**Background**

Installers who fit switches and patch panels in 19-inch racks use loose cage nuts, two at each end of a one-unit device. The nuts are slow to place, hard on the fingers and easily set one hole out, which leaves gaps between devices. We need a snap-in insert that provides both nuts for one end of a 1U device in one go. Each device takes two inserts. They sell in packs of twenty, 1,000,000 inserts a year.

**Goals**

- Fit and come out by hand from behind the rail, without tools, at least 20 times. The hand force needed is 35 N at most.
- Seat only in step with the rack units, on either rail and either way up.
- Stay in the rail when a screw is pushed at one nut with 50 N.
- Two inserts carry a 10 kg device, 400 mm deep, held only by its front ears. The ears tip about their lower edge, 37.7 mm below the upper screw.
- Take screws tightened to 1.2 N m without the nuts turning.

**Constraints**

- Rail: EIA-310, 9.5 mm square holes at 6.35, 22.225 and 38.1 mm in each 44.45 mm unit; 1.6 to 2.2 mm thick.
- Screws: #10-32 UNF, from the front, through the two outer holes. Their tips may pass right through the insert.
- Room: within the unit's 44.45 mm; 18 mm wide, centred on the holes; 8 mm behind the rail. On the thinnest rail, nothing stands more than 1.25 mm in front of it.
- Mass: under 5 g, so that a pack stays under 100 g.
- Use: indoors, 10 to 40 °C, normal room humidity.
- Making cost: €0.15 each, nuts included.

# The design

**What the rack asks of one insert**

Each insert carries half the weight: 10 × 9.81 / 2 = 49 N downward. The device's centre is 200 mm behind its ears, so the upper nut is pulled forward with 49 × 200 / 37.7 = 260 N. Tightening is harsher: 1.2 N m on a 4.83 mm screw gives about 1.2 / (0.2 × 0.00483) = 1,200 N. Once the screws are in, they hold the device, not the spring that keeps the insert in the rail. Handling sizes that spring.

**Design decisions**

1. **The outer holes locate, the middle hole latches.** Two square bosses enter the outer holes, 31.75 mm apart. Holes two apart across a unit boundary are 28.575 mm from each other. That is 3.2 mm out, against 0.5 mm of total play, so the insert cannot seat out of step. Latches beside the nuts would lose: a 6.1 mm nut in a 9.5 mm hole leaves 1.7 mm a side, while a latch needs about 1 mm of neck and 1.5 mm of travel. The free middle hole has room for two hooks back to back.

2. **One plastic carrier with the nuts moulded in.** A spring-steel cage with two loose nuts needs blanking, bending, hardening and loading. At €0.15, I would rather have two kinds of piece and no assembly after moulding. The carrier is unfilled PA6. Glass-filled nylon breaks at only a few per cent of strain, too near what the springs see.

3. **The side walls are the springs.** The alternative is a pair of fingers rooted at the rear and running forward through the hole. With 8 mm of room and a 1 mm floor, they are 9.2 mm long to the hook, and the hand presses them about 3.5 mm from the root. At 0.7 mm thick and 1.5 mm of hook travel, root strain is 3 × 1.5 × 0.7 / (3.5 × (27.6 − 3.5)) = 3.7%. Instead, each latch hangs in the middle of a long side wall, 0.7 mm thick and 6 mm deep, held at both ends. About 12 mm bends on either side of the latch, and 1.6 mm of travel gives 3 × 0.7 × 1.6 / 12² = 2.3% in bending, before any stretch. This also needs only 6 mm behind the rail.

4. **Keep the latch from stiffening its spring.** One web, 0.8 mm wide at the rear and 1.3 mm at the front, ties each latch stem to its wall. The gussets on the wall stop about 0.6 mm short of the stem. Tied to it, they would roughly halve the bending length, and strain would rise fourfold.

5. **Hooks that pass only when pinched.** The hooks span 12.5 mm and lap each side of the hole by 1.5 mm. They are 0.35 mm thick at the tip and 0.5 mm at the root, because the device's ear comes down on them. That leaves no height for a lead-in ramp, so the insert goes in pinched. The gap for the rail is 2.2 mm at the root and 2.35 mm at the tip, and the root is rounded to 0.4 mm.

6. **A spine that spaces the nuts and stops the latches.** A T-section spine joins the two boss columns. Each stem's heel starts 1.6 mm from the flange. The grip ribs, 1.5 mm from the rear face, bring the heel in first; the latch then rocks until it lies flat, with the hook in by 1.6 + 8.2 × tan 1.5° = 1.8 mm. If the insert sits 0.25 mm to one side, one hook needs 1.75 mm, and it passes by only 0.06 mm, before moulding tolerance. The spine is high in the middle and low at its ends, so the end blocks can tip as the walls bow.

7. **A nut that the rail itself stops.** A bought #10-32 square nut is 9.5 mm across, the same as the hole, so the rail would not hold it. Turned 45°, its corner reaches 15.9 + 6.7 = 22.6 mm from the insert's middle, past the unit's edge at 22.2 mm. I make a special nut: a 6.1 mm barrel with a lozenge head 12.6 × 7.1 × 2.4 mm. Its wings reach 1.55 mm past the hole on both sides, about 11 mm² in all, and the shape keys it against turning. A 0.7 mm nylon skin between wings and rail keeps the nut in the carrier before it is screwed up.

8. **Thin the end blocks from behind.** Two rear pockets in each block even out the nylon. Their mould cores also bear on the backs and outer flanks of the wings, which sets the nut's angle.

**Making a million carriers and two million nuts**

- **Nut:** C10C wire, cold formed in three blows, trimmed, pierced, tapped, tumbled and zinc plated. Turning it from 13 mm bar would waste most of the steel, which the cost aim rules out. Forming asks for no undercut along the axis, rounded corners and a head only about twice the barrel's diameter.
- **Carrier:** injection moulded round the nuts in two mould halves with two side slides. The slides form the undersides of the hooks and the grip ribs. Draft is 0.5° on the latches, 1° on bosses and spine, and 2.5° outside. The walls lean with that draft and keep their 0.7 mm.
- **Bought parts:** none in the insert. The screws come with the device.

**From wire to pack**

1. Form, tap and plate the nuts.
2. Load two nuts on the mould's pins, short end to the rear. Reversed, the head would stand 0.1 mm out of the bearing face.
3. Close the mould and slides, inject, cool, draw the slides and eject.
4. Trim the gate and gauge the threads.
5. Condition the nylon in moisture before anyone flexes it.
6. Try samples in a gauge rail and pack in twenties.

**Check against the brief**

- **In step, either rail, either way up:** met; 3.2 mm of mismatch across a boundary, and the insert is symmetrical both ways.
- **Room:** met; 42.7 mm long (limit 44.45), 15.5 mm wide over the grip ribs (18), 6.0 mm behind the rail (8). The hooks stand 1.1 mm proud of a 1.6 mm rail (1.25).
- **Rail thickness:** met at 1.6 mm, where the 1.5 mm bosses stay inside the rail; to be tested at 2.2 mm. There the hooks have only about 0.04 mm to spare at the hole's edge. Pinching also bows the frame and draws them back by an estimated 0.3 to 0.4 mm, so the insert needs a light push as well. Moulding tolerance could use up the 0.04 mm, so the throat must be deepened to suit.
- **Screws:** met; #10-32 right through, with about 5.8 mm of thread.
- **Mass:** met; about 4.5 g against 5 g, from two threaded nuts of 1.3 g and some 1.7 cm³ of nylon. A zinc carrier would miss it.
- **Hand force of 35 N:** to be tested. At a modulus of 1,200 MPa, bending a wall takes only 24 × 1,200 × 0.17 × 1.6 / 12³ = 4.5 N; with stretching, rocking and friction on a 2.2 mm rail I estimate 29 N. Dry nylon is much stiffer, so a very dry room could take it past the limit. So could 10 °C: a fifth more stiffness is enough. That force must be worked out, and the walls thinned if it is too high.
- **Twenty fittings:** to be tested, including a hard squeeze on the ribs alone. First the full strain must be worked out: the 2.3% leaves out stretch and the gussets' stiffness.
- **50 N push on one nut:** missed, by my own estimate. The hooks should hold, but the frame is springy: I estimate that 15 N lifts that boss to the edge of its hole until the screw draws it back. This is the price of the spine's low ends. Before release, the frame must be stiffened until that boss stays in its hole at 50 N, with the hand force still within 35 N. The model doesn't have this change yet: it still shows the springy frame.
- **10 kg device, up to 40 °C:** to be tested for creep. Downward, one boss bears 49 / (1.3 × 7.0) = 5.4 MPa. The 260 N pull puts 260 / 11 = 24 MPa on the skin if the wings carry it alone, or 8 MPa if the end block spreads it over its 34 mm².
- **1.2 N m:** to be tested. That the nuts won't turn isn't shown: the pressure on the lozenge's flanks, less the pockets, is still to be calculated. The 1,200 N clamp puts 109 MPa on the skin's 11 mm², or 35 MPa on the block's 34 mm², so the skin will settle and the clamp will relax. Nylon yields well below 109 MPa: the wings need more area, unless a sum shows that the block shares the load. Each wing root sees about 600 × 2.4 / 5.0 = 290 MPa, which leans on the steel's cold work.
- **Cost of €0.15:** not costed. Moulding the nuts in, cold forming them and using unfilled nylon all serve it, but quotes for nuts and moulding must settle it.

Two more points stay open. The ear rests on the hooks, so a stiff ear may crush them; their share of the clamp has to be found, and the hooks reshaped if they yield. And the nylon insulates the nuts from the rail, so each device needs its own earth bond; the buyer must agree to that, and hasn't yet.

design.py (build123d, millimetres) builds the pieces and their assembly, and ends with product, the parts list, where each made piece names the folder of its shop programs. Its other words: bodies: what moves as one, the first standing still; joins: how the copies of a body hold; stops: copies that meet at the end of a range; order: each copy with the way it comes from, and how far; show: about six seconds of the product at work; stands: false if it is held, hung or bolted down; mounted: what a wall, door or bench holds; part_of: the larger machine; limbs: a latch, tab or flap that bends as part of its piece; carries: the load of its use; yearly: how many are made in a year; spec: the ratings, loads, sizes and flows of such a product; tools: tool points with their payload.

FILE: design.py
"""Snap-in 1U dual cage nut insert: a nylon carrier moulded round two steel nuts."""
from math import atan, degrees, radians, tan

from build123d import *


# Rail of a 19-inch rack, EIA-310: three square holes in each unit
HOLE_PITCH, RAIL_HOLE = 15.875, 9.5
RAIL_T = 2.2  # the thickest rail that the hooks take

# Carrier: X across, Y along the rail, Z from the rear face toward the rail. Drafted sizes hold at the rear face.
LENGTH, WIDTH, HEIGHT, DEPTH = 42.7, 14.5, 8.7, 6.0
WALL = 0.7  # the side walls lean inward with the draft, and keep this thickness to the rear
CORNER_R, EDGE_R = 1.5, 0.2
OUTER_DRAFT, DRAFT, LATCH_DRAFT = 2.5, 1.0, 0.5
WINDOW_L, WINDOW_R, WINDOW_EDGE_R = 26.5, 0.7, 0.1
BOSS, BOSS_H, BOSS_R = 9.2, 1.5, 1.1  # 9.0 square where it enters the rail
FLANGE_W, RIB_W = 3.0, 1.2
FLANGE_H, RIB_H = (0.8, 4.5), (1.7, 5.8)  # at the spine's ends and in its middle
LATCH_L, LATCH_GAP = 9.1, 6.2
GUSSET_L, GUSSET_W, GUSSET_R = 3.4, 1.5, 1.0  # their tips are blunt, to leave the core 0.6 of steel beside the stem
HOOK_SPAN, HOOK_BEVEL, HOOK_R = 12.5, 0.25, 1.4
HOOK_RAMP, HOOK_ROOT_R = 0.15, 0.4
GRIP_L, GRIP_D, GRIP_Z = 12.0, 1.0, 1.5
GUSSET_T, WEB, SLOT_W = 0.8, 0.8, 2.6
POCKET_W, POCKET_L, POCKET_H, POCKET_R, POCKET_X, POCKET_Y = 2.0, 5.8, 4.4, 0.5, 4.9, 17.2

# Nut, for rack screws #10-32 UNF
THREAD_D, THREAD_PITCH, MOUTH_D = 4.83, 0.794, 5.0
NUT_D, NUT_EDGE_R = 6.1, 0.2
NUT_L, HEAD_L, HEAD_W, TIP_W, HEAD_T, HEAD_R = 6.0, 12.6, 7.1, 3.2, 2.4, 0.6

WALL_X = WIDTH / 2 - WALL
LEAN = DEPTH * tan(radians(OUTER_DRAFT))
NECK_X = WALL_X - SLOT_W + LEAN
HOOK_Z = DEPTH + RAIL_T
NUT_Z = DEPTH + BOSS_H - NUT_L
HEAD_Z = NUT_L - BOSS_H - WALL - HEAD_T  # from the nut's rear end: only one wall of nylon lies between head and rail
NUT_SEATS = [Pos(0, y, NUT_Z) for y in (HOLE_PITCH, -HOLE_PITCH)]

# A pinch on the grip ribs first sets each latch's heel on the spine, then rocks the hook in until the stem lies flat
# on the flange. The latch is taken straight to that place, about the line where the two drafted faces meet
STOP, SPARE = DRAFT + LATCH_DRAFT, 0.3
SWING_BEHIND = (LATCH_GAP - FLANGE_W) / 2 / tan(radians(STOP))
RELEASE = degrees(atan(((HOOK_SPAN - RAIL_HOLE) / 2 + SPARE) / (HOOK_Z + SWING_BEHIND)))

# What the two inserts of a 1U device are rated for; its ears tip about their lower edges
DEVICE_KG, DEVICE_DEPTH, EAR_LEVER = 10, 400, 37.7
SHEAR = DEVICE_KG * 9.81 / 2
PULL = SHEAR * DEVICE_DEPTH / 2 / EAR_LEVER
CLAMP = 1200


def head_outline():
    """A lozenge, whose blunt wings reach out behind the rail on both sides of its hole."""
    with BuildSketch() as outline:
        Polygon((0, -HEAD_W / 2), (HEAD_L / 2, -TIP_W / 2), (HEAD_L / 2, TIP_W / 2), (0, HEAD_W / 2), align=None)
        mirror(about=Plane.YZ)
        fillet(outline.vertices(), HEAD_R)
    return outline.sketch


def nut_body():
    """The nut's outside: a round barrel, and a head that can neither turn in the nylon nor leave it."""
    with BuildPart() as body:
        with BuildSketch():
            Circle(NUT_D / 2)
        extrude(amount=NUT_L)
        extrude(Pos(0, 0, HEAD_Z) * head_outline(), amount=HEAD_T, dir=(0, 0, 1))
        fillet(body.edges(Select.NEW), NUT_EDGE_R)
    return body.part


def make_nut():
    with BuildPart() as nut:
        add(nut_body())
        ends = nut.edges().sort_by(Axis.Z)
        fillet([ends[0], ends[-1]], NUT_EDGE_R)
        # Thread #10-32 UNF-2B at its major diameter, countersunk at both ends
        with Locations(Plane.XY.offset(NUT_L), Plane.YX):
            CounterSinkHole(THREAD_D / 2, MOUTH_D / 2, counter_sink_angle=90)
    return nut.part


def spine():
    """A flange and a rib. Their high middle stops the latches; their low ends let the end blocks tip as the walls bow."""
    half, bars = HOLE_PITCH - BOSS / 2 + EDGE_R, []
    for width, (low, high) in ((FLANGE_W, FLANGE_H), (RIB_W, RIB_H)):
        with BuildPart() as bar:
            with BuildSketch(Plane.YZ):
                with BuildLine():
                    Spline((-half, low), (0, high), (half, low), tangents=[(1, 0), (1, 0)])
                    Polyline((-half, low), (-half, 0), (half, 0), (half, low))
                make_face()
            extrude(amount=width, both=True)
            with BuildSketch():
                Rectangle(width, LENGTH)
            extrude(amount=DEPTH, taper=DRAFT, mode=Mode.INTERSECT)
        bars.append(bar.part)
    return bars


def latches():
    """Both latches: a block on each wall, a neck through the rail's middle hole, and a hook."""
    with BuildPart() as pair:
        # The blocks run back to the rear face, and end in heels beside the spine's flange
        with BuildSketch():
            Rectangle(2 * WALL_X, LATCH_L)
        extrude(amount=HOOK_Z, taper=LATCH_DRAFT)

        # Flat hooks with bevelled tips: they pass the hole only when pinched
        for side, keep in ((1, Keep.TOP), (-1, Keep.BOTTOM)):
            with BuildSketch(Plane.XY.offset(HEIGHT)):
                RectangleRounded(HOOK_SPAN - 2 * HOOK_BEVEL, LATCH_L - 2 * HOOK_Z * tan(radians(LATCH_DRAFT)), HOOK_R)
                split(bisect_by=Plane.YZ, keep=keep)
            slope = Vector(side * HOOK_BEVEL / (HEIGHT - HOOK_Z - HOOK_RAMP), 0, -1) * (HEIGHT - HOOK_Z)
            extrude(amount=slope.length, dir=slope.normalized())

        # Throats for the rail: each hook's underside is round at its root, and rises to ride on to the thickest rail
        with BuildSketch(Plane.XZ) as throats:
            far_x = HOOK_SPAN - NECK_X
            Polygon((NECK_X, DEPTH), (far_x, DEPTH), (far_x, HOOK_Z + 2 * HOOK_RAMP), (NECK_X, HOOK_Z), align=None)
            fillet(throats.vertices().group_by(Axis.X)[0].sort_by(Axis.Y)[-1], HOOK_ROOT_R)
            mirror(about=Plane.YZ)
        extrude(amount=LATCH_L, both=True, mode=Mode.SUBTRACT)

        # Room for the spine and for the pinch
        with BuildSketch():
            Rectangle(LATCH_GAP, WINDOW_L)
        extrude(amount=HEIGHT, taper=-LATCH_DRAFT, mode=Mode.SUBTRACT)
    return pair.part


def slots():
    """The room inside each wall. It runs on under the hook up to a web, so that the wall bends over its whole length."""
    with BuildPart() as room:
        with BuildSketch():
            with GridLocations(2 * WALL_X - SLOT_W, (WINDOW_L + WEB) / 2, 2, 2):
                RectangleRounded(SLOT_W, (WINDOW_L - WEB) / 2, WINDOW_R)
        extrude(amount=DEPTH, taper=OUTER_DRAFT)
    return room.part


def make_carrier():
    with BuildPart() as carrier:
        # Frame: two end blocks that bear on the rail, joined by the side walls, which are the springs
        with BuildSketch():
            RectangleRounded(WIDTH, LENGTH, CORNER_R)
        extrude(amount=DEPTH, taper=OUTER_DRAFT)
        fillet(carrier.edges().filter_by(Plane.XY), EDGE_R)
        with BuildSketch():
            RectangleRounded(2 * WALL_X, WINDOW_L, WINDOW_R)
        extrude(amount=DEPTH, taper=OUTER_DRAFT, mode=Mode.SUBTRACT)
        fillet(carrier.faces().sort_by(Axis.Z)[-1].inner_wires()[0].edges(), WINDOW_EDGE_R)

        # Bosses for the outer 9.5 square holes of one EIA-310 unit
        with BuildSketch():
            with GridLocations(0, 2 * HOLE_PITCH, 1, 2):
                RectangleRounded(BOSS, BOSS, BOSS_R)
        extrude(amount=DEPTH + BOSS_H, taper=DRAFT)
        fillet(carrier.edges().group_by(Axis.Z)[-1], EDGE_R)

        # Spine of T section, which keeps the nuts' spacing
        add(spine())

        # The slots leave of each latch's block a stem, which hangs on the wall by one web
        add(latches())
        add(slots(), mode=Mode.SUBTRACT)

        # Gussets: thin plates blended into the walls. They end under the hooks, free of the stems
        with BuildSketch(Plane.XY.offset(DEPTH)) as gussets:
            with PolarLocations(WALL_X - LEAN, 2), Locations(Rot(0, 0, 90)), GridLocations(LATCH_L, 0, 2, 1):
                Trapezoid(GUSSET_L, GUSSET_W, 45, align=(Align.CENTER, Align.MIN))
                feet = gussets.vertices().filter_by(lambda v: abs(v.X) > WALL_X - LEAN - EDGE_R)
                Rectangle(GUSSET_L + GUSSET_R, WALL / 2, align=(Align.CENTER, Align.MAX))
            fillet(feet, GUSSET_R)
        extrude(amount=-GUSSET_T, taper=OUTER_DRAFT)

        # Grip ribs for finger and thumb
        for side in (1, -1):
            middle = Plane((side * WIDTH / 2, 0, GRIP_Z))
            with BuildSketch(middle):
                SlotOverall(GRIP_L, GRIP_D, rotation=90)
                split(bisect_by=Plane.YZ)
            revolve(axis=Axis(middle.origin, (0, 1, 0)))

        # Pockets from the rear thin the end blocks; in the mould their cores bear on the nuts' wings and set their angle
        with BuildSketch():
            with GridLocations(2 * POCKET_X, 2 * POCKET_Y, 2, 2):
                RectangleRounded(POCKET_W, POCKET_L, POCKET_R)
        extrude(amount=POCKET_H, taper=DRAFT, mode=Mode.SUBTRACT)

        # Room of the nuts, and behind each a hole that lets the screw's tip through
        with Locations(NUT_SEATS):
            add(nut_body(), mode=Mode.SUBTRACT)
        with BuildSketch(Plane.XY.offset(NUT_Z)):
            with GridLocations(0, 2 * HOLE_PITCH, 1, 2):
                Circle(NUT_D / 2)
        extrude(amount=-NUT_Z, taper=-DRAFT, mode=Mode.SUBTRACT)
    return carrier.part


if __name__ == "__main__":
    upright = Pos(0, 0, LENGTH / 2) * Rot(90, 0, 0)
    carrier, nut = make_carrier(), make_nut()
    assembly = Compound(children=[
        upright * carrier,  # Carrier-1
        *[upright * seat * nut for seat in NUT_SEATS],  # Nut
    ])

LATCHES = {"right latch": 1, "left latch": -1}
BOW_X, BOW_Y = WALL_X - FLANGE_W / 2 - WALL, HOLE_PITCH - BOSS / 2 - EDGE_R  # what moves with each latch

product = {
    "name": "Snap-in 1U dual cage nut insert",
    "yearly": 1000000,
    "pieces": {
        "Carrier": {"folder": "carrier", "material": "PA6", "finish": "#bababa plastic"},
        "Nut": {"folder": "nut", "material": "cold-heading steel C10C", "finish": "zinc steel",
                "threads": [{"male": False, "d": THREAD_D, "pitch": THREAD_PITCH, "from": [0, 0, NUT_L], "to": [0, 0, 0]}]},
    },
    "bodies": {"insert": ["Carrier-1", "Nut-1", "Nut-2"]},
    "joins": [["Carrier-1", "Nut-1", "overmould"], ["Carrier-1", "Nut-2", "overmould"]],
    "limbs": [{"name": name, "of": "Carrier-1",
               "box": [[side * WALL_X - BOW_X, -BOW_Y, -WALL], [side * WALL_X + BOW_X, BOW_Y, HEIGHT + WALL]],
               "at": [side * (WALL_X + WALL / 2), SWING_BEHIND, LENGTH / 2], "axis": [0, 0, -side], "range": [0, STOP]}
              for name, side in LATCHES.items()],
    "stops": [{"joint": name, "at": STOP, "between": [name, "Carrier-1"]} for name in LATCHES],  # stem on the spine's flange
    "order": [{"put": ["Nut-1", "Nut-2"]},
              {"put": ["Carrier-1"], "from": [0, -1, 0], "travel": HEIGHT}],
    "show": [{"move": {name: angle for name in LATCHES}, "seconds": seconds} for angle, seconds in [(RELEASE, 2), (0, 1)] * 2],
    "carries": [{"on": ["Nut-1", "Nut-2"], "newtons": SHEAR}],
    "stands": False,
    "mounted": ["Carrier-1"],  # the rail holds it only by its end blocks' faces, its bosses and its hooks
    "part_of": "19-inch rack",
    "spec": {"size": [WIDTH + GRIP_D, HEIGHT, LENGTH], "grams": 4,
             "rated_kg": DEVICE_KG,  # for a pair of inserts
             "mates": [["Nut-1", "10-32"], ["Nut-2", "10-32"],
                       ["Carrier-1", f"holes {2 * HOLE_PITCH}"]],  # bosses and hooks enter three EIA-310 square holes
             "swap": {"pull": [0, 1, 0], "grip": "Carrier-1", "tools": False,  # once the device and its screws are off
                      "release": "right latch"},  # both latches are pinched together
             "loads": [{"on": "Nut-1", "newtons": PULL, "way": [0, -1, 0]}, {"on": "Nut-2", "newtons": CLAMP, "way": [0, -1, 0]}]},
}
